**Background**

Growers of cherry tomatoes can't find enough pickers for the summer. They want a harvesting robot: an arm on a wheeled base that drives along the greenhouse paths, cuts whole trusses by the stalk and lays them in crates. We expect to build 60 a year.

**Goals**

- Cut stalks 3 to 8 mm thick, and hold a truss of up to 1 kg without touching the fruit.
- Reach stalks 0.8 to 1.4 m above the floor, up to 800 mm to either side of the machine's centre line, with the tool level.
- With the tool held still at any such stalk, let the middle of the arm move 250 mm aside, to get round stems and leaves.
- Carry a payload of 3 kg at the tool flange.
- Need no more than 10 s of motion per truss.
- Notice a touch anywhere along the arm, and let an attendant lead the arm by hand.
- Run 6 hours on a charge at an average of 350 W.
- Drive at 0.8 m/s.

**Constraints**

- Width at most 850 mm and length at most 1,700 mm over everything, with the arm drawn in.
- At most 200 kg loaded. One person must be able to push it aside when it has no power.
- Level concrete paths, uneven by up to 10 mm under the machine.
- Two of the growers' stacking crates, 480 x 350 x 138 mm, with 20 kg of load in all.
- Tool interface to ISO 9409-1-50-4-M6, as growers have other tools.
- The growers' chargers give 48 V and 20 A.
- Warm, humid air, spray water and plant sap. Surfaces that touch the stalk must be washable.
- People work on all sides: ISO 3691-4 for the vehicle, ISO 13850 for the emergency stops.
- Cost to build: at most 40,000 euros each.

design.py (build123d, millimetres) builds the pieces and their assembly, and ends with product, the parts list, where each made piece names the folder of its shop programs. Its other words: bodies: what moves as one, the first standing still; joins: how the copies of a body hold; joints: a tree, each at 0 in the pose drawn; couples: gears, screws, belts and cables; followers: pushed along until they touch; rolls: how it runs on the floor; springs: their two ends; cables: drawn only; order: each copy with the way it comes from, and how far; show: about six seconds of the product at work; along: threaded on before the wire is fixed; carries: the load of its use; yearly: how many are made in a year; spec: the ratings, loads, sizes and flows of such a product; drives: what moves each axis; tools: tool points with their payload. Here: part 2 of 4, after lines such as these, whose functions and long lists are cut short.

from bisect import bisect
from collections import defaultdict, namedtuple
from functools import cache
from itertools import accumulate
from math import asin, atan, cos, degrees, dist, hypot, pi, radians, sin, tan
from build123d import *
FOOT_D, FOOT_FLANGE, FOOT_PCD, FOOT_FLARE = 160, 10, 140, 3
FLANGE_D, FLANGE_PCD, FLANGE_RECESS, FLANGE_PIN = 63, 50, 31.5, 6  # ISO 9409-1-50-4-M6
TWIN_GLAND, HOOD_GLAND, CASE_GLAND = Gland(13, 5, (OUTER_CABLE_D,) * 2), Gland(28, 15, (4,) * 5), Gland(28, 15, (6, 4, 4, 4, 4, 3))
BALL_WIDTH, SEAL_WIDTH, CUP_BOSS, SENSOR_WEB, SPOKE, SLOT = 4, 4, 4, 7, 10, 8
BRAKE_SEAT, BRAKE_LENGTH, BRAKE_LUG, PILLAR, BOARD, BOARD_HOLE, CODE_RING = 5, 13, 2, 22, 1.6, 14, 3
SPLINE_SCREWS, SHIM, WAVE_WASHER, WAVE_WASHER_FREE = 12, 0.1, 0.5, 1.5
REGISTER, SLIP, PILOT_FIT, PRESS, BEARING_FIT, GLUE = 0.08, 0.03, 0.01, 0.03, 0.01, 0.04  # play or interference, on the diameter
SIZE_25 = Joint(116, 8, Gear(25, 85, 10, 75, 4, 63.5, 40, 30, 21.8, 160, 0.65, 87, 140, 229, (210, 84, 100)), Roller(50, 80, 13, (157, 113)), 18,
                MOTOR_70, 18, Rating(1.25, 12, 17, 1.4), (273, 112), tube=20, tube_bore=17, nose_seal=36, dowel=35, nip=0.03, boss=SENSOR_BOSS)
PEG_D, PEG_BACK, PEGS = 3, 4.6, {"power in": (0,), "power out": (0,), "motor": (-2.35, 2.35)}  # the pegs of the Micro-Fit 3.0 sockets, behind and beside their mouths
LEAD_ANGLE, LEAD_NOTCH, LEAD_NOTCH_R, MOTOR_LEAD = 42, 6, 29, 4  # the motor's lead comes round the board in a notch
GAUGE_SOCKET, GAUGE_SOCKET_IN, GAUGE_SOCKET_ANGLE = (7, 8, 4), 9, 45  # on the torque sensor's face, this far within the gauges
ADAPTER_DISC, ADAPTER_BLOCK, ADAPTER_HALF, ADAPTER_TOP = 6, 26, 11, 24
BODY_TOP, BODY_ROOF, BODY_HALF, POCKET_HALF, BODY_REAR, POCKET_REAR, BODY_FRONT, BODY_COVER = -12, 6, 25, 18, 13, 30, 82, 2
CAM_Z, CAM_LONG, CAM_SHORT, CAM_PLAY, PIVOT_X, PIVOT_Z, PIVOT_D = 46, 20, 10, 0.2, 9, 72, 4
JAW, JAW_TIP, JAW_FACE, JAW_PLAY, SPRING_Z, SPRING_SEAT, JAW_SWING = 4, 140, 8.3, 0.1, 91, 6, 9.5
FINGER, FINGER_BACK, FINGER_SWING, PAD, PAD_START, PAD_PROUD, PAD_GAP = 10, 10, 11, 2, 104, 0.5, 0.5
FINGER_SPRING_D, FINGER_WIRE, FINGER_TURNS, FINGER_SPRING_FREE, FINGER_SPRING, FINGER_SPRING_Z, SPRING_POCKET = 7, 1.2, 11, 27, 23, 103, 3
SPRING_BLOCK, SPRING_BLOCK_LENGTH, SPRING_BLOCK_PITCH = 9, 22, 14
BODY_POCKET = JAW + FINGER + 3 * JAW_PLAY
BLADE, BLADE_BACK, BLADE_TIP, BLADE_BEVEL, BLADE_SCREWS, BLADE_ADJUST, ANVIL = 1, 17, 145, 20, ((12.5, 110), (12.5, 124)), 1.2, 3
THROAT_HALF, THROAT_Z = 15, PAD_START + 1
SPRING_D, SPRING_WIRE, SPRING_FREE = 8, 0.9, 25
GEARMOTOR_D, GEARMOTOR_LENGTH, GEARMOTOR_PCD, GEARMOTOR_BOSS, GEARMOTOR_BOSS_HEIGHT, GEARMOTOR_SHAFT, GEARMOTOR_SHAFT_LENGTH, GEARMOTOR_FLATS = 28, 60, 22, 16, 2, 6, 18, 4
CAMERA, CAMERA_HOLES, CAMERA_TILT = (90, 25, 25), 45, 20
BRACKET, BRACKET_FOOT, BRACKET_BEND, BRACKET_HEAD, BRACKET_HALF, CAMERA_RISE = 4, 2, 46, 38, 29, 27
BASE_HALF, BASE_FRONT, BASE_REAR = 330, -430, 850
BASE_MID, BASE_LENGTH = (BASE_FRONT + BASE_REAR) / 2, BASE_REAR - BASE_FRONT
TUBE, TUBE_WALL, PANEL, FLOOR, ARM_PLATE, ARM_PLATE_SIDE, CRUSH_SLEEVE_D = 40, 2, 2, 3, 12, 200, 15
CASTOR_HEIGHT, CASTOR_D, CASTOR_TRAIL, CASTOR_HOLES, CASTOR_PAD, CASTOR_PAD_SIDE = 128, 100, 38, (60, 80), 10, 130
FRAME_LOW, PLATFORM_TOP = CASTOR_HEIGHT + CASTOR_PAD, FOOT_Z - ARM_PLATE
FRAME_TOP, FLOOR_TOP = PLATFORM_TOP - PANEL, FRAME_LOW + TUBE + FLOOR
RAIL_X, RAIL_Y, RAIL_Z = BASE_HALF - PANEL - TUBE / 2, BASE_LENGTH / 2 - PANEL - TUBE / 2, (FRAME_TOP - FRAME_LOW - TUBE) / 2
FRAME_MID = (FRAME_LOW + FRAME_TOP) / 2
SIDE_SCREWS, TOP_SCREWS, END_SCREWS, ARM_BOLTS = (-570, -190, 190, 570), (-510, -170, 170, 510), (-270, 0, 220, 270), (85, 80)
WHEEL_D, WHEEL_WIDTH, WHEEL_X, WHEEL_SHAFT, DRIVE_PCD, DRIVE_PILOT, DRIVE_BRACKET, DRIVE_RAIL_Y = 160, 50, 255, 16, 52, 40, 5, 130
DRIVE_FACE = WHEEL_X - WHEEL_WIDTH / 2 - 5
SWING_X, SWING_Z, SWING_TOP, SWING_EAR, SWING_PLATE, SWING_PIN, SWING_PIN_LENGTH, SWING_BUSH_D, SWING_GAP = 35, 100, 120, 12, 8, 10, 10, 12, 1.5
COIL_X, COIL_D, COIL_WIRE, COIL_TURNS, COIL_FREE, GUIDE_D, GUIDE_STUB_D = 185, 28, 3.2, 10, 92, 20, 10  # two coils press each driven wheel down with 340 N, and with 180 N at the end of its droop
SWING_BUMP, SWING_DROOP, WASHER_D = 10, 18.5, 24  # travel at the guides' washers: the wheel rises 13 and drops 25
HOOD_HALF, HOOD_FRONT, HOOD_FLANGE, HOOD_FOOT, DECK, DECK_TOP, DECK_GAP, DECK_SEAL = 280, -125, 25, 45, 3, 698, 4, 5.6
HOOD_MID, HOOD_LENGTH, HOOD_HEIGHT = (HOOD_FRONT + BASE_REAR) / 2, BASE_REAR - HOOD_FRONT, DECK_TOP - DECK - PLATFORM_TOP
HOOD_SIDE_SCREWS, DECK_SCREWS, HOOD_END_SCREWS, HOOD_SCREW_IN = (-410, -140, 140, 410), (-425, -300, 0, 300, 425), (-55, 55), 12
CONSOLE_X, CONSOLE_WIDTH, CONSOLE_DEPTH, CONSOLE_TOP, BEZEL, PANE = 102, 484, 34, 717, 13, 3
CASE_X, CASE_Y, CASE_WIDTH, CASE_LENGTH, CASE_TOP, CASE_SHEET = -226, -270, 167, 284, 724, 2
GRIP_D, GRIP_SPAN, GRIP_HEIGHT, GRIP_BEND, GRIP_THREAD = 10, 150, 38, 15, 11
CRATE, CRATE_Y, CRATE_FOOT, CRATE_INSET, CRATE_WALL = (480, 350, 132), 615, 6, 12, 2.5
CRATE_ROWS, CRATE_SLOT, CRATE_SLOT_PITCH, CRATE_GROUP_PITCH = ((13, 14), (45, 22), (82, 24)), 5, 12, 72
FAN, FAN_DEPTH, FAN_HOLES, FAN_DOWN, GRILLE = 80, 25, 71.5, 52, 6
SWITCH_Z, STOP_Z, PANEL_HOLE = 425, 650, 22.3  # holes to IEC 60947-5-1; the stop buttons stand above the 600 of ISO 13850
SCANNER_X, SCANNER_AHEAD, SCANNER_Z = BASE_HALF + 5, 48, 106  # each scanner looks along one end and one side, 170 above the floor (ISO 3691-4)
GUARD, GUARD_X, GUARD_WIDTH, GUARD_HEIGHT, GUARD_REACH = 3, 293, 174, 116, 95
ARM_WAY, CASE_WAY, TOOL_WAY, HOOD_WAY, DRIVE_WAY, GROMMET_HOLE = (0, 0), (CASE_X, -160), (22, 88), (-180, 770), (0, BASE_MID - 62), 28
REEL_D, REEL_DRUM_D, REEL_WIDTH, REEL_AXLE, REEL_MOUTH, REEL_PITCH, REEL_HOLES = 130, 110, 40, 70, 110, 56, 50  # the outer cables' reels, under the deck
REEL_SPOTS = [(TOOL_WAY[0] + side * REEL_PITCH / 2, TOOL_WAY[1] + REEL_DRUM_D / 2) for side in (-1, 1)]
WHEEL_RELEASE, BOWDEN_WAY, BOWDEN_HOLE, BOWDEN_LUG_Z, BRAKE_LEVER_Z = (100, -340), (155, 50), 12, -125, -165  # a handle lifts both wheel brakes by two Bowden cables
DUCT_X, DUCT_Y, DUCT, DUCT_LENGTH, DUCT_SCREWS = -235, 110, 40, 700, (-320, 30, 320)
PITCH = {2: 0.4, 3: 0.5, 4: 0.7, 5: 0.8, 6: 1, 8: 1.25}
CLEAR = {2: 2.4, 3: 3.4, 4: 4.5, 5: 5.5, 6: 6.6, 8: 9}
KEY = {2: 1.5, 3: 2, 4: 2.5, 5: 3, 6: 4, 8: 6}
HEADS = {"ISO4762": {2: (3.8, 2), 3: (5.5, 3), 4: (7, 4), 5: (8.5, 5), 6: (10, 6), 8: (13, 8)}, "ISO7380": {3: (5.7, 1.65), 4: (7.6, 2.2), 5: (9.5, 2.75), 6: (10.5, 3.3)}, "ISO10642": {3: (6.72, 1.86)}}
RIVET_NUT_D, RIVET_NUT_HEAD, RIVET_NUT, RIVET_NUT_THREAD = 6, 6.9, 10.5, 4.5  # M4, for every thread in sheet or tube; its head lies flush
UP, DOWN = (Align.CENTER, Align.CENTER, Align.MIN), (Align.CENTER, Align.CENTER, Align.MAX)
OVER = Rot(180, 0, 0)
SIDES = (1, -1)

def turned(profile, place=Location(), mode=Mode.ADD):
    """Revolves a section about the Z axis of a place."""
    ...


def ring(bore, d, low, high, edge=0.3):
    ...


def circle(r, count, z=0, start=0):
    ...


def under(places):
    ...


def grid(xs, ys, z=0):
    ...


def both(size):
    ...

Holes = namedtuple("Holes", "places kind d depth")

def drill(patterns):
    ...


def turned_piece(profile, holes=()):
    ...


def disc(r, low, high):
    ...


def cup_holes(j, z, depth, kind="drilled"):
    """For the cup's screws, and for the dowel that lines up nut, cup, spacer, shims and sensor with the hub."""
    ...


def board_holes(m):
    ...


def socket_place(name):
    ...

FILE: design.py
def make_drive_board(m):
    with BuildPart() as board:
        with BuildSketch():
            Circle(m.board_d / 2)
            Circle(BOARD_HOLE / 2, mode=Mode.SUBTRACT)
            with Locations(*board_holes(m)):
                Circle(1.6, mode=Mode.SUBTRACT)
            with Locations(Rot(0, 0, LEAD_ANGLE) * Pos(m.board_d / 2, 0)):
                SlotCenterToCenter(m.board_d - 2 * LEAD_NOTCH_R, LEAD_NOTCH, mode=Mode.SUBTRACT)
            with Locations(*[socket_place(name) * Pos(-PEG_BACK, beside) for name, pegs in PEGS.items() for beside in pegs]):
                Circle(PEG_D / 2, mode=Mode.SUBTRACT)
        extrude(amount=BOARD)
    return board.part


# ==== Bought units of a joint

def make_circular_spline(j):
    g = j.gear
    return turned_piece(ring(g.pitch_d + 0.1, g.d, j.gear_seat, j.gear_seat + g.width, 0.5), [Holes(circle(g.pcd / 2, SPLINE_SCREWS, j.gear_seat + g.width), "drilled", CLEAR[g.screw], g.width)])


def make_flexspline(j):
    r, boss, bore = j.gear.pitch_d / 2 - 0.15, j.gear.boss / 2, j.pilot / 2
    return turned_piece([(bore, j.cup), (r, j.cup, 1.5), (r, j.gear_seat + 0.5), (r - 0.7, j.gear_seat + 0.5), (r - 0.7, j.cup - 0.7, 1.1), (boss, j.cup - 0.7), (boss, j.cup - CUP_BOSS), (bore, j.cup - CUP_BOSS)],
                        cup_holes(j, j.cup, CUP_BOSS))


def make_friction_shim(j):
    """Lies in each of the three faces through which the cup's screws pass the torque, and raises their friction to 0.5."""
    return turned_piece(ring(j.pilot + 0.3, j.gear.boss - 1, 0, SHIM, 0), cup_holes(j, SHIM, SHIM))


def make_wave_washer(m):
    """In front of the floating front bearing, it preloads the motor's two bearings; drawn as it is fitted."""
    return turned_piece(ring(m.ball_d - 3, m.ball_d - 0.3, 0, WAVE_WASHER, 0))


def make_wave_generator(j):
    """The gear's maker bores it, and the cup's boss, to order for the hollow shaft."""
    r, bore, low, top = j.gear.pitch_d / 2 - 0.95, (j.motor.ball_bore - 1) / 2, j.gear_seat + 0.5, j.gear_seat + j.gear.width
    return turned_piece([(bore, low, 0.2), (r, low, 0.3), (r, top, 0.5), (r - 1.5, top), (r - 1.5, top - 2), (r - 4, top - 2), (r - 4, top), (bore, top)])


def make_bearing_ring(bore, d, width, outer):
    """The balls or rollers are drawn as a ridge on the inner ring, which runs in a groove of the outer one."""
    thick, middle, half = 0.2 * (d - bore), width / 2, width / 8
    if outer:
        r, half = d / 2 - thick, half + 0.02
        return turned_piece([*ring(2 * r, d, 0, width), (r, middle + half), (r + 0.5, middle + half), (r + 0.5, middle - half), (r, middle - half)])
    r, crest, section = bore / 2 + thick, d / 2 - thick + 0.45, ring(bore, bore + 2 * thick, 0, width)
    return turned_piece([*section[:2], (r, middle - half), (crest, middle - half), (crest, middle + half), (r, middle + half), *section[2:]])


def make_lip_seal(bore, d):
    r, out = bore / 2, d / 2
    return turned_piece([(r + 0.8, 0), (out, 0, 0.3), (out, SEAL_WIDTH, 0.3), (out - 1, SEAL_WIDTH), (out - 1, 1), (r + 1.4, 1), (r + 0.8, 3.4), (r, 3.4), (r, 2.8)])


def make_stator(j):
    m, low = j.motor, j.stator - j.stack
    inner, outer = m.gap_d / 2 + 1.3, m.d / 2 - 1.7
    return turned_piece([(m.gap_d / 2, low), (inner, low), (inner, low - m.overhang, 1), (outer, low - m.overhang, 0.5), (outer, low), (m.d / 2 - GLUE / 2, low), (m.d / 2 - GLUE / 2, j.stator, 0.3),
                         (outer, j.stator), (outer, j.stator + m.overhang, 1), (inner, j.stator + m.overhang, 1), (inner, j.stator), (m.gap_d / 2, j.stator)])


def make_rotor(j):
    return turned_piece(ring(j.motor.bore, j.motor.gap_d - 1.2, j.stator - j.stack - 2, j.stator + 2))


def reader_screws(m, z):
    return [Pos(m.ring_d / 2 + 4.5, y, z) for y in both(7)]


def make_brake(m):
    r, bore = m.brake_d / 2, m.ball_d / 2 - 1
    with BuildPart() as brake:
        turned([(bore, 0), (r, 0), (r, -BRAKE_LENGTH, 0.5), (bore, -BRAKE_LENGTH), (bore, -8.2), (r - 3, -8.2), (r - 3, -6.3), (bore, -6.3)])
        with BuildSketch():
            with Locations(*circle(m.pillar_pcd / 2 - 4, 3, 0, 60)):
                SlotCenterToCenter(8, 7)
        extrude(amount=-BRAKE_LUG)
        drill([Holes(board_holes(m), "drilled", 3.2, BRAKE_LUG), Holes(under(reader_screws(m, -BRAKE_LENGTH)), "tapped", 2, 4.2)])
    return brake.part


def make_brake_disc(m):
    bore, collar, hub, r = (m.ball_bore - 1) / 2, m.ball_bore / 2 + 1, m.ball_d / 2 - 1.5, m.brake_d / 2 - 4
    return turned_piece([(bore, 0, 0.2), (collar, 0), (collar, -0.5), (hub, -0.5), (hub, -6.5), (r, -6.5), (r, -8), (hub, -8), (hub, -BRAKE_LENGTH - 0.5), (bore, -BRAKE_LENGTH - 0.5)])


def make_encoder_ring(bore, m):
    return turned_piece(ring(bore, m.ring_d, -CODE_RING, 0))


def make_encoder_head(m):
    with BuildPart() as head:
        with Locations((m.ring_d / 2 + 4.5, 0, 0)):
            Box(8, 9, 7.5, align=DOWN)
            Box(5, 19, 3, align=DOWN)
        drill([Holes(reader_screws(m, 0), "drilled", CLEAR[2], 3)])
    return head.part


def make_strain_gauge():
    with BuildPart() as gauge:
        Box(7, 6, 0.3, align=UP)
    return gauge.part


def gauge_socket_place(j):
    """Its mouth faces along Y."""
    return Rot(0, 0, GAUGE_SOCKET_ANGLE) * Pos(j.slot_r - GAUGE_SOCKET_IN, 0, j.boss_top)


def make_gauge_socket():
    """A socket on a carrier, to whose tabs the gauges are soldered."""
    wide, long, high = GAUGE_SOCKET
    with BuildPart() as socket:
        Box(wide, long, 1, align=UP)
        with Locations((0, long / 4, 0)):
            Box(wide - 1, long / 2, high, align=UP)
    return socket.part


def make_pillar():
    with BuildPart() as pillar:
        with BuildSketch():
            RegularPolygon(2.75, 6, major_radius=False)
        extrude(amount=PILLAR)
        Cylinder(1.5, 6, align=DOWN)
        drill([Holes([Pos(0, 0, PILLAR)], "tapped", 3, 7)])
    return pillar.part


# ==== Standard parts

def make_screw(standard, d, length):
    head, high = HEADS[standard][d]
    crest = {"ISO4762": [(d / 2, 0), (head / 2, 0), (head / 2, high, d / 10), (0, high)],
             "ISO7380": [(d / 2, 0), (head / 2, 0), (head / 2, 0.15 * high), (0.45 * head, 0.4 * high), (0.22 * head, high), (0, high)],
             "ISO10642": [(d / 2, -high), (head / 2, 0), (0, 0)]}[standard]
    with BuildPart() as screw:
        turned([(0, -length), (d / 2, -length, 0.6 * PITCH[d]), *crest])
        with BuildSketch(Plane.XY.offset(crest[-1][1])):
            RegularPolygon(KEY[d] / 2, 6, major_radius=False)
        extrude(amount=-0.55 * high, mode=Mode.SUBTRACT)
    return screw.part


def make_lock_nut():
    with BuildPart() as nut:
        with BuildSketch():
            RegularPolygon(6.5, 6, major_radius=False)
            Circle(4, mode=Mode.SUBTRACT)
        extrude(amount=6.8)
        turned([(4, 6.8), (6.1, 6.8), (5.2, 9.2), (4, 9.2)])
    return nut.part


def make_rivet_nut():
    """Drawn before setting folds its neck to a collar behind the sheet"""
    r, head, neck = RIVET_NUT_D / 2, RIVET_NUT_HEAD / 2, RIVET_NUT_THREAD - RIVET_NUT
    return turned_piece([(2.35, 0), (head, 0), (r, r - head), (r, -RIVET_NUT), (2, -RIVET_NUT), (2, neck), (2.35, neck)])


def make_dowel(d, length):
    return turned_piece([(0, 0), (d / 2, 0, 0.4), (d / 2, length, 0.4), (0, length)])


# ==== Cutter and camera. The flat pieces lie with Y ahead and Z down

ADAPTER = [(0, -4), ((FLANGE_RECESS - SLIP) / 2, -4, 0.5), ((FLANGE_RECESS - SLIP) / 2, 0), (FLANGE_D / 2, 0, 0.3), (FLANGE_D / 2, ADAPTER_BLOCK), (0, ADAPTER_BLOCK)]
BODY_SCREWS, COVER_SCREWS, BRACKET_SCREWS = [(x, 19) for x in both(5.5)], [(x, y) for x in both(21.5) for y in (36, 76)], [(x, 14) for x in both(5.5)]
ADAPTER_HOLES = [Holes(circle(FLANGE_PCD / 2, 4, ADAPTER_DISC, 45), "drilled", CLEAR[6], ADAPTER_DISC), Holes(circle(FLANGE_PCD / 2, 1, ADAPTER_DISC), "reamed", FLANGE_PIN + 0.02, ADAPTER_DISC),
                 Holes([Pos(x, y, ADAPTER_BLOCK) for x, y in BRACKET_SCREWS], "blind", 3, 7), Holes([Pos(x, BODY_TOP, z) * Rot(90, 0, 0) for x, z in BODY_SCREWS], "blind", 4, 9.2)]


def adapter_block():
    with BuildSketch() as block:
        with Locations((0, (ADAPTER_TOP + BODY_TOP) / 2)):
            RectangleRounded(2 * ADAPTER_HALF, ADAPTER_TOP - BODY_TOP, 1)
    return block.sketch


def make_tool_adapter():
    block = adapter_block()
    with BuildPart() as adapter:
        turned(ADAPTER)
        with BuildSketch(Plane.XY.offset(ADAPTER_DISC)):
            Circle(FLANGE_D)
            add(block, mode=Mode.SUBTRACT)
        extrude(amount=ADAPTER_BLOCK, mode=Mode.SUBTRACT)
        drill(ADAPTER_HOLES)
    return adapter.part


BODY_HEIGHT = BODY_ROOF + BODY_POCKET
GEARMOTOR_HOLES = circle(GEARMOTOR_PCD / 2, 4, 0, 45)
GEARMOTOR_SCREWS = [(hole.position.X, CAM_Z + hole.position.Y) for hole in GEARMOTOR_HOLES]
BOSS_SEAT_D, BOSS_SEAT = GEARMOTOR_BOSS + 0.1, GEARMOTOR_BOSS_HEIGHT + 0.2
CUTTER_BODY_HOLES = [Holes([Pos(x, y, BODY_HEIGHT) for x, y in BODY_SCREWS], "drilled", CLEAR[4], BODY_HEIGHT), Holes([Pos(x, y, BODY_HEIGHT) for x, y in COVER_SCREWS], "blind", 3, 8),
                     Holes([Pos(x, y, BODY_ROOF) for x, y in GEARMOTOR_SCREWS], "sunk", CLEAR[3], BODY_ROOF), Holes([Pos(0, CAM_Z, BODY_ROOF)], "drilled", GEARMOTOR_SHAFT + 1, BODY_ROOF),
                     Holes(grid(both(PIVOT_X), [PIVOT_Z], BODY_ROOF), "reamed", PIVOT_D, BODY_ROOF)]


def body_outline():
    with BuildSketch() as outline:
        with Locations((0, (BODY_REAR + BODY_FRONT) / 2)):
            RectangleRounded(2 * BODY_HALF, BODY_FRONT - BODY_REAR, 3)
    return outline.sketch


def body_pocket():
    with BuildSketch() as pocket:
        with Locations((0, POCKET_REAR)):
            RectangleRounded(2 * POCKET_HALF, BODY_FRONT - POCKET_REAR + 10, 4.5, align=(Align.CENTER, Align.MIN))
    return pocket.sketch


def make_cutter_body():
    outline, pocket = body_outline(), body_pocket()
    with BuildPart() as body:
        extrude(outline, BODY_HEIGHT)
        extrude(Pos(0, 0, BODY_ROOF) * pocket, BODY_POCKET, mode=Mode.SUBTRACT)
        turned(disc(BOSS_SEAT_D / 2, 0, BOSS_SEAT), Pos(0, CAM_Z), Mode.SUBTRACT)
        drill(CUTTER_BODY_HOLES)
    return body.part


def make_cutter_cover():
    """Its nose bears the finger, and stops the stalk at the blade's heel."""
    outline = body_outline()
    with BuildPart() as cover:
        with BuildSketch():
            add(outline)
            with Locations((0, THROAT_Z)):
                RectangleRounded(2 * THROAT_HALF, THROAT_Z - PIVOT_Z, 3, align=(Align.CENTER, Align.MAX))
        extrude(amount=BODY_COVER)
        for spots, d in ((BODY_SCREWS, CLEAR[4]), (COVER_SCREWS, CLEAR[3])):
            with Locations(*spots):
                Hole(d / 2)
    return cover.part


SPRING_BLOCK_X, SPRING_BLOCK_REAR = FINGER_BACK + FINGER_SPRING - 2 * SPRING_POCKET, FINGER_SPRING_Z - SPRING_BLOCK_LENGTH / 2
SPRING_BLOCK_SCREWS = [(SPRING_BLOCK_X + SPRING_BLOCK / 2, FINGER_SPRING_Z + y) for y in both(SPRING_BLOCK_PITCH / 2)]
FINGER_FACE, PAD_BLOCK_FACE = PAD_PROUD + PAD_GAP + PAD, PAD - PAD_PROUD


def pivot_hole(t):
    return Holes([Pos(PIVOT_X, PIVOT_Z, t)], "reamed", PIVOT_D + 0.1, t)


def screw_holes(spots, t, tapped):
    return Holes([Pos(x, y, t) for x, y in spots], *(("tapped", 3) if tapped else ("drilled", CLEAR[3])), t)


def spring_pocket(x, side):
    return Holes([Pos(x, FINGER_SPRING_Z, FINGER / 2) * Rot(0, 90 * side, 0)], "flat", FINGER_SPRING_D + 0.5, SPRING_POCKET)


BLADE_JAW_HOLES = [pivot_hole(JAW), screw_holes(BLADE_SCREWS, JAW, tapped=True), screw_holes(SPRING_BLOCK_SCREWS, JAW, tapped=False)]
ANVIL_JAW_HOLES = [pivot_hole(JAW), screw_holes(BLADE_SCREWS, JAW, tapped=False)]
FINGER_HOLES = [pivot_hole(FINGER), spring_pocket(FINGER_BACK, 1)]
SPRING_BLOCK_HOLES = [screw_holes(SPRING_BLOCK_SCREWS, FINGER, tapped=True), spring_pocket(SPRING_BLOCK_X, -1)]
PAD_BLOCK_HOLES = [screw_holes(BLADE_SCREWS, FINGER, tapped=True)]


def jaw_outline(winged, stock=0):
    """Tail on the cam, pivot, a nib inside the spring, and the tip that carries blade or anvil; drawn shut. The blade's jaw has a wing for the spring block.
    stock: what is left on the tail for grinding."""
    tail, wing, front = CAM_LONG / 2, SPRING_BLOCK_X + SPRING_BLOCK + 1, SPRING_BLOCK_REAR + SPRING_BLOCK_LENGTH + 1
    back = [(tail + 6, BODY_FRONT + 4), (wing, SPRING_BLOCK_REAR - 1), (wing, front), (BLADE_BACK, front + 5)] if winged else [(BLADE_BACK, SPRING_Z + 6)]
    with BuildSketch() as outline:
        with BuildLine():
            FilletPolyline((tail - stock, CAM_Z - 9), (tail + 6, CAM_Z - 9), (tail + 5, PIVOT_Z), (tail + 4, BODY_FRONT), *back,
                           (BLADE_BACK, JAW_TIP - 11), (JAW_FACE + 3, JAW_TIP), (JAW_FACE, JAW_TIP), (JAW_FACE, PAD_START - 2),
                           (SPRING_SEAT, SPRING_Z + 6), (SPRING_SEAT, SPRING_Z + 1.8), (SPRING_SEAT - 3, SPRING_Z + 1.5), (SPRING_SEAT - 3, SPRING_Z - 1.5), (SPRING_SEAT, SPRING_Z - 1.8), (SPRING_SEAT, SPRING_Z - 6),
                           (3, PIVOT_Z + 4), (3, PIVOT_Z - 4), (tail - stock, CAM_Z + 12), radius=0.5, close=True)
        make_face()
    return outline.sketch


def make_jaw(winged):
    outline = jaw_outline(winged)
    with BuildPart() as jaw:
        extrude(outline, JAW, dir=(0, 0, 1))
        drill(BLADE_JAW_HOLES if winged else ANVIL_JAW_HOLES)
    return jaw.part


def finger_outline():
    """It turns on the blade jaw's pin. Its spur rests on the spring block, and at the end of its swing meets the body's front."""
    swung = Pos(PIVOT_X, PIVOT_Z) * Rot(0, 0, FINGER_SWING)
    root, spur = ((swung * Pos(x, BODY_FRONT - PIVOT_Z)).position for x in (7, 27))
    with BuildSketch() as outline:
        with BuildLine():
            FilletPolyline((PIVOT_X - 5, PIVOT_Z - 5), (PIVOT_X + 5, PIVOT_Z - 5), root, spur, (spur.X, SPRING_BLOCK_REAR), (BLADE_BACK, SPRING_BLOCK_REAR),
                           (FINGER_BACK, FINGER_SPRING_Z - 5), (FINGER_BACK, FINGER_SPRING_Z + 12), (FINGER_FACE + 5, JAW_TIP + 1), (FINGER_FACE, JAW_TIP + 1),
                           (FINGER_FACE, SPRING_Z + 6), (SPRING_SEAT + 1, SPRING_Z + 3), (SPRING_SEAT + 1, SPRING_Z - 5), (PIVOT_X - 5, PIVOT_Z + 6), radius=2.2, close=True)
        make_face()
    return outline.sketch


def spring_block_outline():
    with BuildSketch() as outline:
        with Locations((SPRING_BLOCK_X, SPRING_BLOCK_REAR)):
            RectangleRounded(SPRING_BLOCK, SPRING_BLOCK_LENGTH, 0.5, align=Align.MIN)
    return outline.sketch


def pad_block_outline():
    with BuildSketch() as outline:
        with BuildLine():
            FilletPolyline((PAD_BLOCK_FACE, PAD_START - 1), (BLADE_BACK, PAD_START - 1), (BLADE_BACK, JAW_TIP - 11), (JAW_FACE, JAW_TIP), (PAD_BLOCK_FACE, JAW_TIP), radius=1, close=True)
        make_face()
    return outline.sketch


def make_grip_piece(outline, holes):
    """Finger, spring block and pad block are of one thickness."""
    with BuildPart() as piece:
        extrude(outline, FINGER, dir=(0, 0, 1))
        drill(holes)
    return piece.part


def make_finger_spring():
    """8.4 N/mm, and 34 N as it is fitted. At mid pad the finger pinches a stalk of 3 with 27 N, of 5 with 33 N and of 8 with 43 N; at a friction of 0.5 a side, that is also the weight held."""
    return turned_piece(ring(FINGER_SPRING_D - 2 * FINGER_WIRE, FINGER_SPRING_D, 0, FINGER_SPRING, 0))


def make_spacer(bore, d):
    return turned_piece(ring(bore, d, 0, FINGER, 0))


def blade_outline(adjust=BLADE_ADJUST):
    """The blade is set in its slots with the jaws shut, so that its whole edge bears on the anvil."""
    with BuildSketch() as outline:
        Polygon((0, PAD_START), (BLADE_BACK, PAD_START), (BLADE_BACK, JAW_TIP - 11), (3, BLADE_TIP), (0, BLADE_TIP), align=None)
        with Locations(*BLADE_SCREWS):
            SlotCenterToCenter(adjust, CLEAR[3], mode=Mode.SUBTRACT) if adjust else Circle(CLEAR[3] / 2, mode=Mode.SUBTRACT)
    return outline.sketch


def make_blade():
    outline = blade_outline()
    with BuildPart() as blade:
        extrude(outline, BLADE)
        with BuildSketch(Plane.XZ):
            Polygon((0, 0), (BLADE / tan(radians(BLADE_BEVEL)), BLADE), (0, BLADE), align=None)
        extrude(amount=-2 * BLADE_TIP, mode=Mode.SUBTRACT)
    return blade.part


def make_anvil():
    """The blade closes on its flat face, which is wider than the jaws can float."""
    outline = blade_outline(adjust=0)
    with BuildPart() as anvil:
        extrude(outline, ANVIL)
    return anvil.part


def make_grip_pad():
    """A facing of silicone, 60 Shore A, bonded by its whole back."""
    with BuildPart() as pad:
        with Locations((0, PAD_START, 0)):
            Box(FINGER - 1, JAW_TIP - PAD_START - 1, PAD, align=(Align.CENTER, Align.MIN, Align.MIN))
    return pad.part


def make_cutter_cam():
    with BuildSketch() as bore:
        Circle((GEARMOTOR_SHAFT + CAM_PLAY) / 2)
        Rectangle(2 * GEARMOTOR_SHAFT, GEARMOTOR_FLATS + CAM_PLAY, mode=Mode.INTERSECT)
    with BuildPart() as cam:
        with BuildSketch():
            SlotOverall(CAM_LONG, CAM_SHORT)
            add(bore.sketch, mode=Mode.SUBTRACT)
        extrude(amount=JAW)
    return cam.part


def make_jaw_spring():
    return turned_piece(ring(SPRING_D - 2 * SPRING_WIRE, SPRING_D, 0, 2 * SPRING_SEAT, 0))


def make_cutter_gearmotor():
    r, boss, bore = GEARMOTOR_D / 2, GEARMOTOR_BOSS / 2, GEARMOTOR_SHAFT / 2 + 0.05
    return turned_piece([(0, -GEARMOTOR_LENGTH), (r - 1, -GEARMOTOR_LENGTH, 1), (r - 1, -52), (r - 0.3, -52), (r - 0.3, -35), (r, -35), (r, 0, 0.4), (boss, 0), (boss, GEARMOTOR_BOSS_HEIGHT, 0.3),
                         (bore, GEARMOTOR_BOSS_HEIGHT), (bore, -3.8), (5.1, -3.8), (5.1, -6), (0, -6)], [Holes(GEARMOTOR_HOLES, "tapped", 3, 5)])


def make_cutter_shaft():
    with BuildPart() as shaft:
        turned([(0, -5.9), (5, -5.9), (5, -3.9), (GEARMOTOR_SHAFT / 2, -3.9), (GEARMOTOR_SHAFT / 2, GEARMOTOR_SHAFT_LENGTH, 0.3), (0, GEARMOTOR_SHAFT_LENGTH)])
        with Locations(*grid([0], both((GEARMOTOR_FLATS + GEARMOTOR_SHAFT) / 2), 4)):
            Box(GEARMOTOR_SHAFT, GEARMOTOR_SHAFT, GEARMOTOR_SHAFT_LENGTH, align=UP, mode=Mode.SUBTRACT)
    return shaft.part


BRACKET_KNEE = Pos(0, BRACKET_BEND, 2 * BRACKET)
BRACKET_TOP = BRACKET_KNEE * Rot(CAMERA_TILT, 0, 0) * Pos(0, 0, -2 * BRACKET)


def bracket_leg(length):
    with BuildSketch() as leg:
        with Locations((0, BRACKET_FOOT)):
            Rectangle(2 * ADAPTER_HALF, length - BRACKET_FOOT, align=(Align.CENTER, Align.MIN))
        with Locations(*BRACKET_SCREWS):
            Circle(CLEAR[3] / 2, mode=Mode.SUBTRACT)
    return leg.sketch


def bracket_head():
    with BuildSketch() as head:
        Polygon((0, 0), (ADAPTER_HALF, 0), (ADAPTER_HALF, 10), (BRACKET_HALF, CAMERA_RISE - 7), (BRACKET_HALF, BRACKET_HEAD), (0, BRACKET_HEAD), align=None)
        mirror(about=Plane.YZ)
        fillet(head.vertices().filter_by(lambda v: abs(v.X) > ADAPTER_HALF + 1), 4)
        with Locations(*grid(both(CAMERA_HOLES / 2), [CAMERA_RISE])):
            Circle(CLEAR[3] / 2, mode=Mode.SUBTRACT)
    return head.sketch


def make_camera_bracket():
    leg, head = bracket_leg(BRACKET_BEND), bracket_head()
    with BuildPart() as bracket:
        extrude(leg, BRACKET)
        revolve(bracket.faces().sort_by(Axis.Y)[-1], BRACKET_KNEE.x_axis, CAMERA_TILT)
        extrude(BRACKET_TOP * head, BRACKET, dir=BRACKET_TOP.z_axis.direction)
    return bracket.part


def make_depth_camera():
    wide, high, deep = CAMERA
    with BuildPart() as camera:
        with BuildSketch():
            SlotOverall(wide, high)
        extrude(amount=deep)
        fillet(camera.faces().sort_by(Axis.Z)[0].edges(), 3)
        with BuildSketch(Plane.XY.offset(deep)):
            SlotOverall(wide - 4, high - 4)
        extrude(amount=-0.5, mode=Mode.SUBTRACT)
        drill([Holes(grid((-32, -17, 10, 32), [0], deep), "drilled", 8, 1.5), Holes(under(grid(both(CAMERA_HOLES / 2), [0])), "tapped", 3, 5)])
    return camera.part


# ==== Base

# A tray: its floor on z = 0, length along X and width along Y over the outside. flanges: {side in degrees from +X: height};
# cuts: (x, y, d) or (x, y, length, width, radius) in the floor; holes: in the flanges, or finished in a jig;
# spans: {side: (from, to)} of a flange that is shorter than its side; corner: the radius at the flanges' tips
Tray = namedtuple("Tray", "t length width flanges cuts holes spans corner", defaults=({}, (), (), {}, 0))


def tray_floor(tray):
    """The flat part of a tray's floor. Bends have an inside radius of one thickness."""
    inset = {side: 2 * tray.t * (side in tray.flanges) for side in (0, 90, 180, 270)}
    with BuildSketch() as floor:
        with Locations((inset[180] - tray.length / 2, inset[270] - tray.width / 2)):
            Rectangle(tray.length - inset[0] - inset[180], tray.width - inset[90] - inset[270], align=Align.MIN)
        if not tray.flanges:
            fillet(floor.vertices(), 2)
        for x, y, *size in tray.cuts:
            with Locations((x, y)):
                RectangleRounded(*size, mode=Mode.SUBTRACT) if size[1:] else Circle(size[0] / 2, mode=Mode.SUBTRACT)
    return floor.sketch


def tray_side(tray, side):
    """A flange turned to +X: how far out it stands, where its bend starts and ends, and where its wall does, which closes the corners."""
    reach, half = (tray.width / 2, tray.length / 2) if side % 180 else (tray.length / 2, tray.width / 2)
    meets = [(side + turn) % 360 in tray.flanges for turn in (-90, 90)]
    span = lambda back: (back * meets[0] - half, half - back * meets[1])
    return reach, *(tray.spans.get(side, span(back)) for back in (2 * tray.t + 0.5, 0 if side % 180 else tray.t + 0.8))


def tray_wall(tray, side):
    """The flat of a flange beyond its bend, with its height along X."""
    start, end = tray_side(tray, side)[2]
    with BuildSketch() as wall:
        with Locations((3 * tray.t, start)):
            Rectangle(tray.flanges[side] - 3 * tray.t, end - start, align=Align.MIN)
        if tray.corner:
            fillet(wall.vertices().group_by(Axis.X)[-1], tray.corner)
    return wall.sketch


def make_tray(tray):
    floor, walls, t = tray_floor(tray), {side: tray_wall(tray, side) for side in tray.flanges}, tray.t
    with BuildPart() as piece:
        extrude(floor, t)
        for side, wall in walls.items():
            reach, bend, _ = tray_side(tray, side)
            with BuildSketch(Plane(Rot(0, 0, side) * Pos(reach - 2 * t, bend[1], 2 * t) * Plane.XZ.location)):
                Circle(2 * t)
                Circle(t, mode=Mode.SUBTRACT)
                Rectangle(2 * t, 2 * t, align=(Align.MIN, Align.MAX), mode=Mode.INTERSECT)
                with Locations((t, 0)):
                    Rectangle(t, t, align=Align.MIN)
            extrude(amount=bend[1] - bend[0])
            extrude(Rot(0, 0, side) * Pos(reach, 0, 0) * Rot(0, -90, 0) * wall, t)
        drill(tray.holes)
    return piece.part


def on_flange(side, reach, spots):
    """Places on a flange's outside, from spots (along, height)."""
    return [Rot(0, 0, side) * Pos(reach, along, height) * Rot(0, 90, 0) for along, height in spots]


def cuts(xs, ys, *size):
    return [(x, y, *size) for x in xs for y in ys]


# Electrical units, each with a screw lug at both ends: x, y, size, grams, finish and name as sold
Unit = namedtuple("Unit", "x y size grams finish name")
UNITS = {
    "Battery": Unit(0, 620, (400, 250, 200), 31000, "dark grey paint", "lithium iron phosphate battery 48 V 65 Ah, with protection board, thermistor and terminal fuse 50 A"),
    "Fuse block": Unit(180, 410, (90, 60, 60), 300, "black plastic", "fuse and distribution block 58 V DC, wheel fuse 40 A, arm fuse 20 A slow, charging fuse 30 A, converter fuse 10 A"),
    "Contactor": Unit(160, 20, (90, 60, 80), 600, "light grey plastic", "safety contactor pair 48 V DC 63 A, 2 poles, coils 24 V"),
    "Wheel driver": Unit(-40, 20, (150, 90, 50), 900, "black paint", "two-axis servo driver 48 V, 2 x 20 A, safe torque off, safe brake outputs and braking resistor"),
    "Converter": Unit(160, -150, (130, 90, 45), 700, "aluminium", "DC converter 48 V to 24 V 5 A, 12 V 10 A and regulated 48 V 2 A"),
    "Safety controller": Unit(-40, -290, (150, 80, 70), 400, "yellow plastic", "safety controller 24 V 5 W, two channels, with delayed relay outputs"),
    "Cutter driver": Unit(-40, -130, (70, 50, 30), 100, "black paint", "brushless motor driver 12 V 3 A with current limit, encoder and enable inputs"),
    "Arm controller": Unit(110, 190, (100, 70, 40), 350, "black paint", "embedded CAN FD motion controller 24 V 10 W, with 48 V 40 A feed-through and brake chopper"),
}
COMPUTER = Unit(CASE_X, CASE_Y - 25, (100, 190, 120), 2600, "black paint", "fanless vision computer 12 V 60 W")
STOP_STATION = Unit(230, -350, (70, 70, 68), 220, "yellow plastic", "mushroom emergency stop switch in a box IP65 with a gasket and a rear gland, two NC contacts")
LUG, STATION_HOLE = 14, 16


def unit_screws(unit):
    long, wide, _ = unit.size
    return [(x, y) for x in both((long + LUG) / 2) for y in (both(wide / 2 - 20) if wide > 100 else [0])]


def unit_spots(unit, x0=0, y0=0):
    return [(unit.x + x - x0, unit.y + y - y0) for x, y in unit_screws(unit)]

def nut_holes(spots, t):
    return Holes(spots, "sunk", RIVET_NUT_D, t)


def floor_nuts(spots, t):
    return [nut_holes([Pos(x, y, t) for x, y in spots], t)]


DECK_X, HOOD_X = (HOOD_HALF - flange + HOOD_SCREW_IN for flange in (HOOD_FLANGE, HOOD_FOOT))
DECK_SPOTS, HOOD_SPOTS = cuts(both(DECK_X), [HOOD_MID + y for y in DECK_SCREWS]), cuts(both(HOOD_X), HOOD_SIDE_SCREWS)
CONSOLE_HEIGHT, CONSOLE_FRONT, CONSOLE_SCREWS = CONSOLE_TOP - PLATFORM_TOP, HOOD_FRONT - 1 - CONSOLE_DEPTH, [(along, 22) for along in (-165, -55, 55, 165)]
CASE_HEIGHT, CASE_SCREWS, CASE_SCREW_Z = CASE_TOP - PLATFORM_TOP, {180: (-110, -30), 270: both(50)}, 16  # along the two sides that stand free
PANEL_HEIGHT, SCANNER_WAY, SCANNER_HOLE, SWITCH_PITCH = FRAME_TOP - FRAME_LOW, (185, 200 - FRAME_MID), 12, 120
GUARD_Y, SCANNER_TURN = SCANNER_Z - GUARD + GUARD_HEIGHT / 2 - FRAME_MID, Rot(0, 0, 45)
GUARD_RAIL_SCREWS, GUARD_PANEL_SCREWS, SCANNER_SCREWS = cuts(END_SCREWS[2:], [-RAIL_Z]), cuts(END_SCREWS[2:], [SCANNER_WAY[1]]), grid([0], both(20))
REEL_SCREWS = cuts([(REEL_WIDTH + LUG) / 2], both(REEL_HOLES / 2))
HOOD_STOP = (0, STOP_Z - PLATFORM_TOP - HOOD_HEIGHT / 2)

SIDE_PANEL = Tray(PANEL, BASE_LENGTH, PANEL_HEIGHT, {}, cuts(SIDE_SCREWS, both(RAIL_Z), 5))
END_PANEL = Tray(PANEL, 2 * (BASE_HALF - PANEL) - 1, PANEL_HEIGHT, {}, [*cuts(END_SCREWS, both(RAIL_Z), 5), *cuts((0, *both(SWITCH_PITCH)), [SWITCH_Z - FRAME_MID], PANEL_HOLE), (*SCANNER_WAY, SCANNER_HOLE)],
                 floor_nuts(GUARD_PANEL_SCREWS, PANEL))
FLOOR_PLATE = Tray(FLOOR, 2 * RAIL_X + TUBE - 4, 2 * RAIL_Y - TUBE - 12, {},
                   [*cuts(both(RAIL_X), TOP_SCREWS, 5), *cuts(both(COIL_X), both(DRIVE_RAIL_Y), 7), (DRIVE_WAY[0], DRIVE_WAY[1] - BASE_MID, GROMMET_HOLE),
                    *[(side * BOWDEN_WAY[0], side * BOWDEN_WAY[1], BOWDEN_HOLE) for side in SIDES]],
                   floor_nuts([spot for unit in UNITS.values() for spot in unit_spots(unit, 0, BASE_MID)] + [(DUCT_X, DUCT_Y + y - BASE_MID) for y in DUCT_SCREWS], FLOOR))
PLATFORM = Tray(PANEL, 2 * BASE_HALF, BASE_LENGTH, {},
                [*cuts(both(RAIL_X), TOP_SCREWS, 5), *cuts(both(ARM_BOLTS[0]), [y - BASE_MID for y in both(ARM_BOLTS[1])], 10), *[(x, y - BASE_MID, GROMMET_HOLE) for x, y in (ARM_WAY, CASE_WAY, HOOD_WAY)],
                 *[(CONSOLE_X + x, CONSOLE_FRONT + y - BASE_MID, 5) for x, y in CONSOLE_SCREWS], (STOP_STATION.x, STOP_STATION.y - BASE_MID, STATION_HOLE), (WHEEL_RELEASE[0], WHEEL_RELEASE[1] - BASE_MID, PANEL_HOLE)],
                floor_nuts([*[(x, y + HOOD_MID - BASE_MID) for x, y in HOOD_SPOTS], *unit_spots(COMPUTER, 0, BASE_MID), *unit_spots(STOP_STATION, 0, BASE_MID),
                            *[(x + u, y + v - BASE_MID) for x, y in REEL_SPOTS for u, v in REEL_SCREWS]], PANEL))
HOOD_SIDE = Tray(PANEL, HOOD_LENGTH - 2 * PANEL, HOOD_HEIGHT, {0: HOOD_FLANGE, 180: HOOD_FLANGE, 90: HOOD_FLANGE, 270: HOOD_FOOT}, [(*HOOD_STOP, PANEL_HOLE)],
                 [*(nut_holes(on_flange(side, HOOD_LENGTH / 2 - PANEL, cuts(HOOD_END_SCREWS, [HOOD_FLANGE - HOOD_SCREW_IN])), PANEL) for side in (0, 180)),
                  nut_holes(on_flange(90, HOOD_HEIGHT / 2, cuts(DECK_SCREWS, [HOOD_FLANGE - HOOD_SCREW_IN])), PANEL),
                  Holes(on_flange(270, HOOD_HEIGHT / 2, cuts(HOOD_SIDE_SCREWS, [HOOD_FOOT - HOOD_SCREW_IN])), "drilled", 5, PANEL)])
HOOD_END = Tray(PANEL, 2 * HOOD_HALF, HOOD_HEIGHT, {}, cuts(both(DECK_X), HOOD_END_SCREWS, 5))
HOOD_BACK = HOOD_END._replace(cuts=[*HOOD_END.cuts, (*HOOD_STOP, PANEL_HOLE)])
# The deck is parted on the arm's axis, so that it comes off with the arm in place
DECK_CUTS = [*((*spot, 5) for spot in DECK_SPOTS), (0, 0, 2 * (SIZE_25.r + DECK_GAP)), (*TOOL_WAY, TWIN_GLAND.hole)]
DECK_MIDS = ((HOOD_FRONT - DECK_GAP / 2) / 2, (BASE_REAR + DECK_GAP / 2) / 2)
FRONT_DECK, REAR_DECK = (Tray(DECK, 2 * HOOD_HALF, 2 * abs(mid) - DECK_GAP, {}, [(x, y - mid, d) for x, y, d in DECK_CUTS if y * mid >= 0]) for mid in DECK_MIDS)
CONSOLE = Tray(PANEL, CONSOLE_WIDTH, CONSOLE_HEIGHT, dict.fromkeys((0, 180, 90, 270), CONSOLE_DEPTH), [(0, 0, CONSOLE_WIDTH - 2 * BEZEL, CONSOLE_HEIGHT - 2 * BEZEL, 3)],
               [nut_holes(on_flange(270, CONSOLE_HEIGHT / 2, CONSOLE_SCREWS), PANEL)])
CHASSIS_LENGTH = CASE_LENGTH - 2 * CASE_SHEET
CASE_CHASSIS = Tray(PANEL, CASE_WIDTH - 4, CHASSIS_LENGTH, {180: 28, 270: 28, 0: CASE_HEIGHT - 4.2},
                    [*[(x, y, 5) for x, y in unit_spots(COMPUTER, CASE_X, CASE_Y)], (0, CASE_WAY[1] - CASE_Y, GROMMET_HOLE + 10)],
                    [nut_holes(on_flange(side, reach, cuts(CASE_SCREWS[side], [CASE_SCREW_Z])), PANEL) for side, reach in ((180, CASE_WIDTH / 2 - CASE_SHEET), (270, CHASSIS_LENGTH / 2))],
                    spans={180: (-CHASSIS_LENGTH / 2, 0)})
BLUE_COVER_SCREWS = [Holes(on_flange(side, reach, cuts([-along for along in CASE_SCREWS[-side % 360]], [CASE_HEIGHT - CASE_SCREW_Z])), "drilled", 5, CASE_SHEET)
                     for side, reach in ((180, CASE_WIDTH / 2), (90, CASE_LENGTH / 2))]
# A fan blows filtered air over the computer, and out through three rows of holes below
FAN_SPOT, FAN_SCREWS = on_flange(180, CASE_WIDTH / 2, [(COMPUTER.y - CASE_Y, FAN_DOWN)])[0], grid(both(FAN_HOLES / 2), both(FAN_HOLES / 2))
CASE_VENTS = [Holes([FAN_SPOT], "drilled", FAN - 4, CASE_SHEET), Holes([FAN_SPOT * spot for spot in FAN_SCREWS], "drilled", CLEAR[4], CASE_SHEET),
              Holes(on_flange(180, CASE_WIDTH / 2, cuts(range(-105, 106, 15), [CASE_HEIGHT - z for z in (40, 55, 70)])), "drilled", 10, CASE_SHEET)]
BLUE_COVER = Tray(CASE_SHEET, CASE_WIDTH, CASE_LENGTH, dict.fromkeys((180, 90, 270), CASE_HEIGHT - 3), cuts([0], both(GRIP_SPAN / 2), CLEAR[5]), [*BLUE_COVER_SCREWS, *CASE_VENTS])
# A channel that carries a scanner on its lower leg and guards it with both; its back is notched for the beam along the side
SCANNER_BRACKET = Tray(GUARD, GUARD_WIDTH, GUARD_HEIGHT, {90: GUARD_REACH, 270: GUARD_REACH},
                       [*[(x - GUARD_X, y - GUARD_Y, 5) for x, y in GUARD_RAIL_SCREWS + GUARD_PANEL_SCREWS], (BASE_HALF - PANEL - GUARD_X + GUARD_WIDTH / 2, 8, GUARD_WIDTH, 50, 6)],
                       [Holes(on_flange(270, GUARD_HEIGHT / 2, [(SCANNER_X - GUARD_X + x, SCANNER_AHEAD - y) for x, y, _ in ((SCANNER_TURN * spot).position for spot in SCANNER_SCREWS)]), "drilled", CLEAR[4], GUARD)],
                       corner=30)

# Each driven wheel's bracket swings about an axis along the base, under the two drive rails
SWING_HALF, SWING_INNER, DRIVE_DROP, COIL_TOP = DRIVE_RAIL_Y + TUBE / 2 - SWING_GAP, SWING_X - 15, SWING_TOP - WHEEL_D / 2, FRAME_LOW + TUBE - TUBE_WALL
DRIVE_BRACKET_LENGTH, DRIVE_BRACKET_X = DRIVE_FACE - SWING_INNER, (DRIVE_FACE + SWING_INNER) / 2
DRIVE_SCREWS = [(spot.position.X, DRIVE_DROP + spot.position.Y) for spot in circle(DRIVE_PCD / 2, 4, 0, 45)]
WHEEL_BRACKET = Tray(DRIVE_BRACKET, DRIVE_BRACKET_LENGTH, 2 * SWING_HALF, {0: DRIVE_DROP + 34}, [*cuts([COIL_X - DRIVE_BRACKET_X], both(DRIVE_RAIL_Y), GUIDE_STUB_D + 5), (-15, 0, 125, 200, 20)],
                     [Holes(on_flange(0, DRIVE_BRACKET_LENGTH / 2, spots), "drilled", d, DRIVE_BRACKET) for spots, d in (([(0, DRIVE_DROP)], DRIVE_PILOT + 0.3), (DRIVE_SCREWS, CLEAR[5]))])
PIVOT_EAR = Tray(SWING_EAR, 2 * (SWING_X - SWING_INNER), 2 * (SWING_TOP - DRIVE_BRACKET - SWING_Z), {}, (), [Holes([Pos(0, 0, SWING_EAR)], "tapped", 8, SWING_EAR)])
PIVOT_PLATE_Z = SWING_Z + 30
PIVOT_PLATE = Tray(SWING_PLATE, 2 * SWING_X + 32, 92, {}, (), [Holes(grid(both(SWING_X), [SWING_Z - PIVOT_PLATE_Z], SWING_PLATE), "reamed", SWING_BUSH_D, SWING_PLATE)])
GUIDE_END = SWING_TOP - DRIVE_BRACKET - SWING_DROOP
SPRING_GUIDE = [(0, GUIDE_END), (GUIDE_STUB_D / 2, GUIDE_END, 0.3), (GUIDE_STUB_D / 2, SWING_TOP + SWING_BUMP), (GUIDE_D / 2, SWING_TOP + SWING_BUMP, 0.3), (GUIDE_D / 2, COIL_TOP, 0.5), (0, COIL_TOP)]
SPRING_GUIDE_HOLES = [Holes([Pos(0, 0, COIL_TOP)], "blind", 6, 9), Holes([Pos(0, 0, GUIDE_END) * OVER], "blind", 6, 10)]


def make_spring_guide():
    """Stands inside a coil; its shoulder and the washer on its end stop the bracket."""
    return turned_piece(SPRING_GUIDE, SPRING_GUIDE_HOLES)


def make_wheel_spring():
    return turned_piece(ring(COIL_D - 2 * COIL_WIRE, COIL_D, 0, COIL_TOP - SWING_TOP, 0))


def make_pivot_bush():
    bore = SWING_PIN / 2 + 0.03
    return turned_piece([(bore, -1), (9, -1), (9, 0), (SWING_BUSH_D / 2 + 0.02, 0), (SWING_BUSH_D / 2 + 0.02, 6, 0.3), (bore, 6)])


def make_shoulder_screw():
    with BuildPart() as pin:
        turned([(0, -13), (4, -13, 0.7), (4, 0), (SWING_PIN / 2, 0), (SWING_PIN / 2, SWING_PIN_LENGTH), (8, SWING_PIN_LENGTH), (8, SWING_PIN_LENGTH + 7, 0.6), (0, SWING_PIN_LENGTH + 7)])
        with BuildSketch(Plane.XY.offset(SWING_PIN_LENGTH + 7)):
            RegularPolygon(2.5, 6, major_radius=False)
        extrude(amount=-4, mode=Mode.SUBTRACT)
    return pin.part


# Frame tubes lie along X, with their outer face to -Y: length and holes
Rail = namedtuple("Rail", "length holes")
face_holes = lambda spots: nut_holes([Pos(x, -TUBE / 2, 0) * Rot(90, 0, 0) for x in spots], TUBE_WALL)
LONG_RAIL = Rail(2 * RAIL_Y + TUBE, [face_holes(SIDE_SCREWS), nut_holes(grid(TOP_SCREWS, [0], TUBE / 2), TUBE_WALL)])
CROSS_RAIL = Rail(2 * RAIL_X - TUBE, [])
END_RAIL = Rail(CROSS_RAIL.length, [face_holes(END_SCREWS)])
ARM_RAIL = Rail(CROSS_RAIL.length, [Holes(grid(both(ARM_BOLTS[0]), [0], TUBE / 2), "drilled", CRUSH_SLEEVE_D, TUBE)])
DRIVE_RAIL = Rail(CROSS_RAIL.length, [Holes(grid(both(COIL_X), [0], TUBE / 2), "drilled", CLEAR[6], TUBE_WALL), Holes(under(grid(both(COIL_X), [0], -TUBE / 2)), "drilled", COIL_D + 2, TUBE_WALL)])
POST = Rail(2 * RAIL_Z - TUBE, [])


def make_rail(rail):
    with BuildPart() as tube:
        with BuildSketch(Plane.YZ):
            RectangleRounded(TUBE, TUBE, 2 * TUBE_WALL)
            RectangleRounded(TUBE - 2 * TUBE_WALL, TUBE - 2 * TUBE_WALL, TUBE_WALL, mode=Mode.SUBTRACT)
        extrude(amount=rail.length / 2, both=True)
        drill(rail.holes)
    return tube.part


def make_crush_sleeve():
    return turned_piece(ring(CLEAR[8], CRUSH_SLEEVE_D, -TUBE, 0, 0))


castor_bolts = lambda z: grid(both(CASTOR_HOLES[0] / 2), both(CASTOR_HOLES[1] / 2), z)
CASTOR_PLATE = Tray(CASTOR_PAD, CASTOR_PAD_SIDE, CASTOR_PAD_SIDE, {}, (), [Holes(castor_bolts(CASTOR_PAD), "tapped", 8, CASTOR_PAD)])
ARM_BASE_PLATE = Tray(ARM_PLATE, ARM_PLATE_SIDE, ARM_PLATE_SIDE, {}, [(*ARM_WAY, GROMMET_HOLE + 12)],
                      [Holes(grid(both(ARM_BOLTS[0]), both(ARM_BOLTS[1]), ARM_PLATE), "drilled", CLEAR[8], ARM_PLATE), Holes(circle(FOOT_PCD / 2, 4, ARM_PLATE, 45), "tapped", 8, ARM_PLATE),
                       Holes(circle(FOOT_PCD / 2, 2, ARM_PLATE), "reamed", 6, ARM_PLATE)])
FRONT_PANE = Tray(PANE, CONSOLE_WIDTH - 10, CONSOLE_HEIGHT - 10)


GRIP_HOLES = [Holes(under(grid([0], both(GRIP_SPAN / 2))), "blind", 5, GRIP_THREAD)]


def make_case_handle():
    with BuildPart() as handle:
        with BuildLine():
            FilletPolyline((0, -GRIP_SPAN / 2, 0), (0, -GRIP_SPAN / 2, GRIP_HEIGHT), (0, GRIP_SPAN / 2, GRIP_HEIGHT), (0, GRIP_SPAN / 2, 0), radius=GRIP_BEND)
        with BuildSketch():
            with Locations((0, -GRIP_SPAN / 2)):
                Circle(GRIP_D / 2)
        sweep()
        drill(GRIP_HOLES)
    return handle.part


def make_deck_seal():
    """Closed-cell silicone, squeezed into the deck's parting and round the arm's foot"""
    r = SIZE_25.r + DECK_GAP / 2
    with BuildPart() as seal:
        with BuildSketch():
            Rectangle(2 * HOOD_HALF, DECK_SEAL)
            Circle(r + DECK_SEAL / 2)
            Circle(r - DECK_SEAL / 2, mode=Mode.SUBTRACT)
        extrude(amount=DECK)
    return seal.part


def make_crate_stop():
    """Takes a corner of the lower crate's foot"""
    with BuildPart() as stop:
        with BuildSketch():
            Polygon((0, 0), (0, -40), (10, -40), (10, 10), (-40, 10), (-40, 0), align=None)
        extrude(amount=CRATE_FOOT - 1)
    return stop.part


def make_crate():
    long, wide, high = CRATE
    rib = CRATE_INSET - CRATE_WALL - 0.5
    with BuildPart() as crate:
        with BuildSketch():
            RectangleRounded(long, wide, 8)
        extrude(amount=high)
        with Locations((0, 0, -CRATE_FOOT)):
            Box(long - 2 * CRATE_INSET, wide - 2 * CRATE_INSET, CRATE_FOOT, align=UP)
        with Locations((0, 0, CRATE_WALL)):
            Box(long - 2 * CRATE_INSET + 1, wide - 2 * CRATE_INSET + 1, high, align=UP, mode=Mode.SUBTRACT)
            Box(long - 2 * (CRATE_INSET + CRATE_WALL), wide - 2 * (CRATE_INSET + CRATE_WALL), CRATE_FOOT, align=DOWN, mode=Mode.SUBTRACT)
        for side in range(0, 360, 90):
            half, reach, groups = (wide / 2, long / 2, 3) if side % 180 else (long / 2, wide / 2, 5)
            wall = Plane(Rot(0, 0, side) * Plane.XZ.offset(reach).location)
            with BuildSketch(wall):  # fields between rim, corner posts and ribs
                with Locations((0, 3)):
                    Rectangle(2 * half - 96, high - 25, align=(Align.CENTER, Align.MIN))
                with Locations((0, high - 11)):
                    Rectangle(2 * half - 96, 15)
                with Locations((0, high / 2)):
                    with GridLocations(2 * half - 56, high / 4 - 1, 2, 4):
                        Rectangle(32, high / 4 - 4)
            extrude(amount=-rib, mode=Mode.SUBTRACT)
            with BuildSketch(wall):
                for z, tall in CRATE_ROWS:
                    with Locations(*[((k - groups // 2) * CRATE_GROUP_PITCH, z) for k in range(groups)]):
                        with GridLocations(CRATE_SLOT_PITCH, 0, 4, 1):
                            Rectangle(CRATE_SLOT, tall)
            extrude(amount=-CRATE_INSET, mode=Mode.SUBTRACT)
    return crate.part


def make_unit(unit):
    """A housing on its lugs, with a terminal strip along its top."""
    long, wide, high = unit.size
    with BuildPart() as box:
        Box(long, wide, high - 6, align=UP)
        fillet(box.edges().filter_by(Axis.Z), 3)
        Box(long + 2 * LUG, wide - 20, 3, align=UP)
        Box(long - 6, 14, high, align=UP)
        drill([Holes([Pos(x, y, 3) for x, y in unit_screws(unit)], "drilled", CLEAR[4], 3)])
    return box.part


def make_stop_station():
    long, wide, high = STOP_STATION.size
    with BuildPart() as box:
        Box(long, wide, high, align=UP)
        fillet(box.edges().filter_by(Axis.Z), 6)
        Box(long + 2 * LUG, wide - 20, 3, align=UP)
        turned([(0, -12), (STATION_HOLE / 2 - 0.3, -12, 1), (STATION_HOLE / 2 - 0.3, high), (14.75, high), (14.75, high + 11, 1), (0, high + 11)])
        drill([Holes([Pos(x, y, 3) for x, y in unit_screws(STOP_STATION)], "drilled", CLEAR[4], 3)])
    return box.part


def make_case_fan():
    """Frame, struts and hub, without the blades"""
    with BuildPart() as fan:
        with BuildSketch():
            RectangleRounded(FAN, FAN, 4)
            Circle(FAN / 2 - 2, mode=Mode.SUBTRACT)
        extrude(amount=-FAN_DEPTH)
        with Locations((0, 0, -FAN_DEPTH)):
            Cylinder(17, FAN_DEPTH - 2, align=UP)
            with PolarLocations(0, 2, angular_range=180):
                Box(FAN - 2, 4, 3, align=UP)
        drill([Holes(FAN_SCREWS, "tapped", 4, FAN_DEPTH)])
    return fan.part


def make_fan_grille():
    """Louvres that shed spray, without the filter mat behind them"""
    with BuildPart() as grille:
        with BuildSketch():
            RectangleRounded(FAN + 4, FAN + 4, 5)
        extrude(amount=GRILLE)
        with Locations(*[Pos(x, 0, GRILLE / 2) * Rot(0, 40, 0) for x in range(-28, 29, 8)]):
            Box(5, FAN - 20, 3 * GRILLE, mode=Mode.SUBTRACT)
        drill([Holes([Pos(0, 0, GRILLE) * spot for spot in FAN_SCREWS], "drilled", CLEAR[4], GRILLE)])
    return grille.part


def make_castor_top():
    with BuildPart() as top:
        with BuildSketch():
            RectangleRounded(85, 100, 8)
        extrude(amount=-3)
        Cylinder(30, 8, align=DOWN)
        Cylinder(6, 16, align=DOWN)
        drill([Holes(castor_bolts(0), "drilled", CLEAR[8], 3)])
    return top.part


CASTOR_AXLE = Pos(0, CASTOR_TRAIL, CASTOR_D / 2 - CASTOR_HEIGHT) * Rot(0, 90, 0)


def make_castor_fork():
    axle = CASTOR_D / 2 - CASTOR_HEIGHT
    with BuildPart() as fork:
        with BuildSketch(Plane.YZ):
            Polygon((-18, -16.5), (CASTOR_TRAIL - 12, axle - 10), (CASTOR_TRAIL + 12, axle - 10), (CASTOR_TRAIL + 12, axle + 10), (18, -16.5), align=None)
        extrude(amount=22.5, both=True)
        Box(40.4, 2 * CASTOR_D, 2 * CASTOR_HEIGHT, mode=Mode.SUBTRACT)
        turned(ring(12.1, 64, -16.5, -8.05, 0))
        with Locations(CASTOR_AXLE):
            Cylinder(5, 46)
    return fork.part


def make_castor_wheel():
    r = CASTOR_D / 2
    half = [(5.05, 20), (14, 20), (16, 8), (r - 12, 8), (r - 10, 16), (r, 16, 3)]
    return turned_piece(half + [(p[0], -p[1], *p[2:]) for p in half[::-1]])


def make_wheel_gearmotor():
    """Its brake has a release lever, and a lug for the sheath of a Bowden cable. The lever is one with the case"""
    with BuildPart() as motor:
        with BuildSketch(Plane.XY.offset(-62)):
            RectangleRounded(60, 60, 7)
        extrude(amount=-120)
        turned([(0, -62), (30, -62), (30, 0, 0.5), (DRIVE_PILOT / 2, 0), (DRIVE_PILOT / 2, 3, 0.5), (10.05, 3), (10.05, -20), (0, -20)])
        for z in (BOWDEN_LUG_Z, BRAKE_LEVER_Z):
            with BuildSketch(Plane.XY.offset(z)):
                SlotCenterPoint((0, BOWDEN_WAY[1] / 2), (0, BOWDEN_WAY[1]), 12)
                with Locations((0, BOWDEN_WAY[1])):
                    Circle(1, mode=Mode.SUBTRACT)
            extrude(amount=-4)
        drill([Holes(circle(DRIVE_PCD / 2, 4, 0, 45), "tapped", 5, 10)])
    return motor.part


def make_wheel_shaft():
    with BuildPart() as shaft:
        turned([(0, -19.9), (10, -19.9), (10, 10), (WHEEL_SHAFT / 2, 10), (WHEEL_SHAFT / 2, 44, 0.5), (0, 44)])
        with Locations((WHEEL_SHAFT / 2 - 0.5, 0, 27)):  # key DIN 6885, 5 x 5 x 28
            Box(5, 5, 28)
        drill([Holes([Pos(0, 0, 44)], "tapped", 6, 16)])
    return shaft.part


def make_drive_wheel():
    r, bore = WHEEL_D / 2, WHEEL_SHAFT / 2 + 0.01
    with BuildPart() as wheel:
        turned([(bore, 0, 0.5), (20, 0), (24, 18), (r - 24, 18), (r - 20, 0), (r, 0, 4), (r, WHEEL_WIDTH, 4), (r - 20, WHEEL_WIDTH), (r - 24, 30), (24, 30), (20, 35), (bore, 35)])
        with Locations((WHEEL_SHAFT / 2, 0, 0)):
            Box(4.6, 5.02, WHEEL_WIDTH, align=UP, mode=Mode.SUBTRACT)
    return wheel.part


def make_wheel_washer():
    return turned_piece(ring(6.4, WASHER_D, 0, 2, 0))


def make_wiring_duct():
    with BuildPart() as duct:
        Box(DUCT, DUCT_LENGTH, DUCT, align=UP)
        with Locations((0, 0, 2)):
            Box(DUCT - 4, DUCT_LENGTH, DUCT, align=UP, mode=Mode.SUBTRACT)
        with Locations((0, 0, 12)):
            with GridLocations(0, 25, 1, DUCT_LENGTH // 25 - 1):
                Box(DUCT, 8, DUCT, align=UP, mode=Mode.SUBTRACT)
        drill([Holes(grid([0], DUCT_SCREWS, 2), "drilled", CLEAR[4], 2)])
    return duct.part


def make_cable_reel():
    """Its case and foot, without the drum and spring inside"""
    with BuildPart() as reel:
        with BuildSketch(Plane.YZ):
            Rectangle(REEL_HOLES + LUG, REEL_AXLE, align=(Align.CENTER, Align.MIN))
            with Locations((0, REEL_AXLE)):
                Circle(REEL_D / 2)
                Rectangle(REEL_D / 2 - 2, REEL_MOUTH - REEL_AXLE, align=(Align.MAX, Align.MIN))
        extrude(amount=REEL_WIDTH / 2, both=True)
        Box(REEL_WIDTH / 2 + LUG, REEL_HOLES + LUG, 3, align=(Align.MIN, Align.CENTER, Align.MIN))
        drill([Holes([Pos(x, y, 3) for x, y in REEL_SCREWS], "drilled", CLEAR[4], 3)])
    return reel.part


def make_laser_scanner():
    with BuildPart() as scanner:
        Box(60, 60, 48, align=UP)
        fillet(scanner.edges().filter_by(Axis.Z), 8)
        turned([(0, 48), (28, 48), (24, 80), (26, 80), (26, 86, 2), (0, 86)])
        drill([Holes(under(SCANNER_SCREWS), "tapped", 4, 8)])
    return scanner.part


def make_switch_body():
    return turned_piece([(0, -16), (11, -16, 0.5), (11, 0), (20, 0), (20, 2), (14.75, 3), (14.75, 11, 1), (0, 11)])


CONTACT_BLOCK, ISOLATOR_BLOCK, SWITCH_NECK = (30, 38, 27), (53, 64, 60), 20
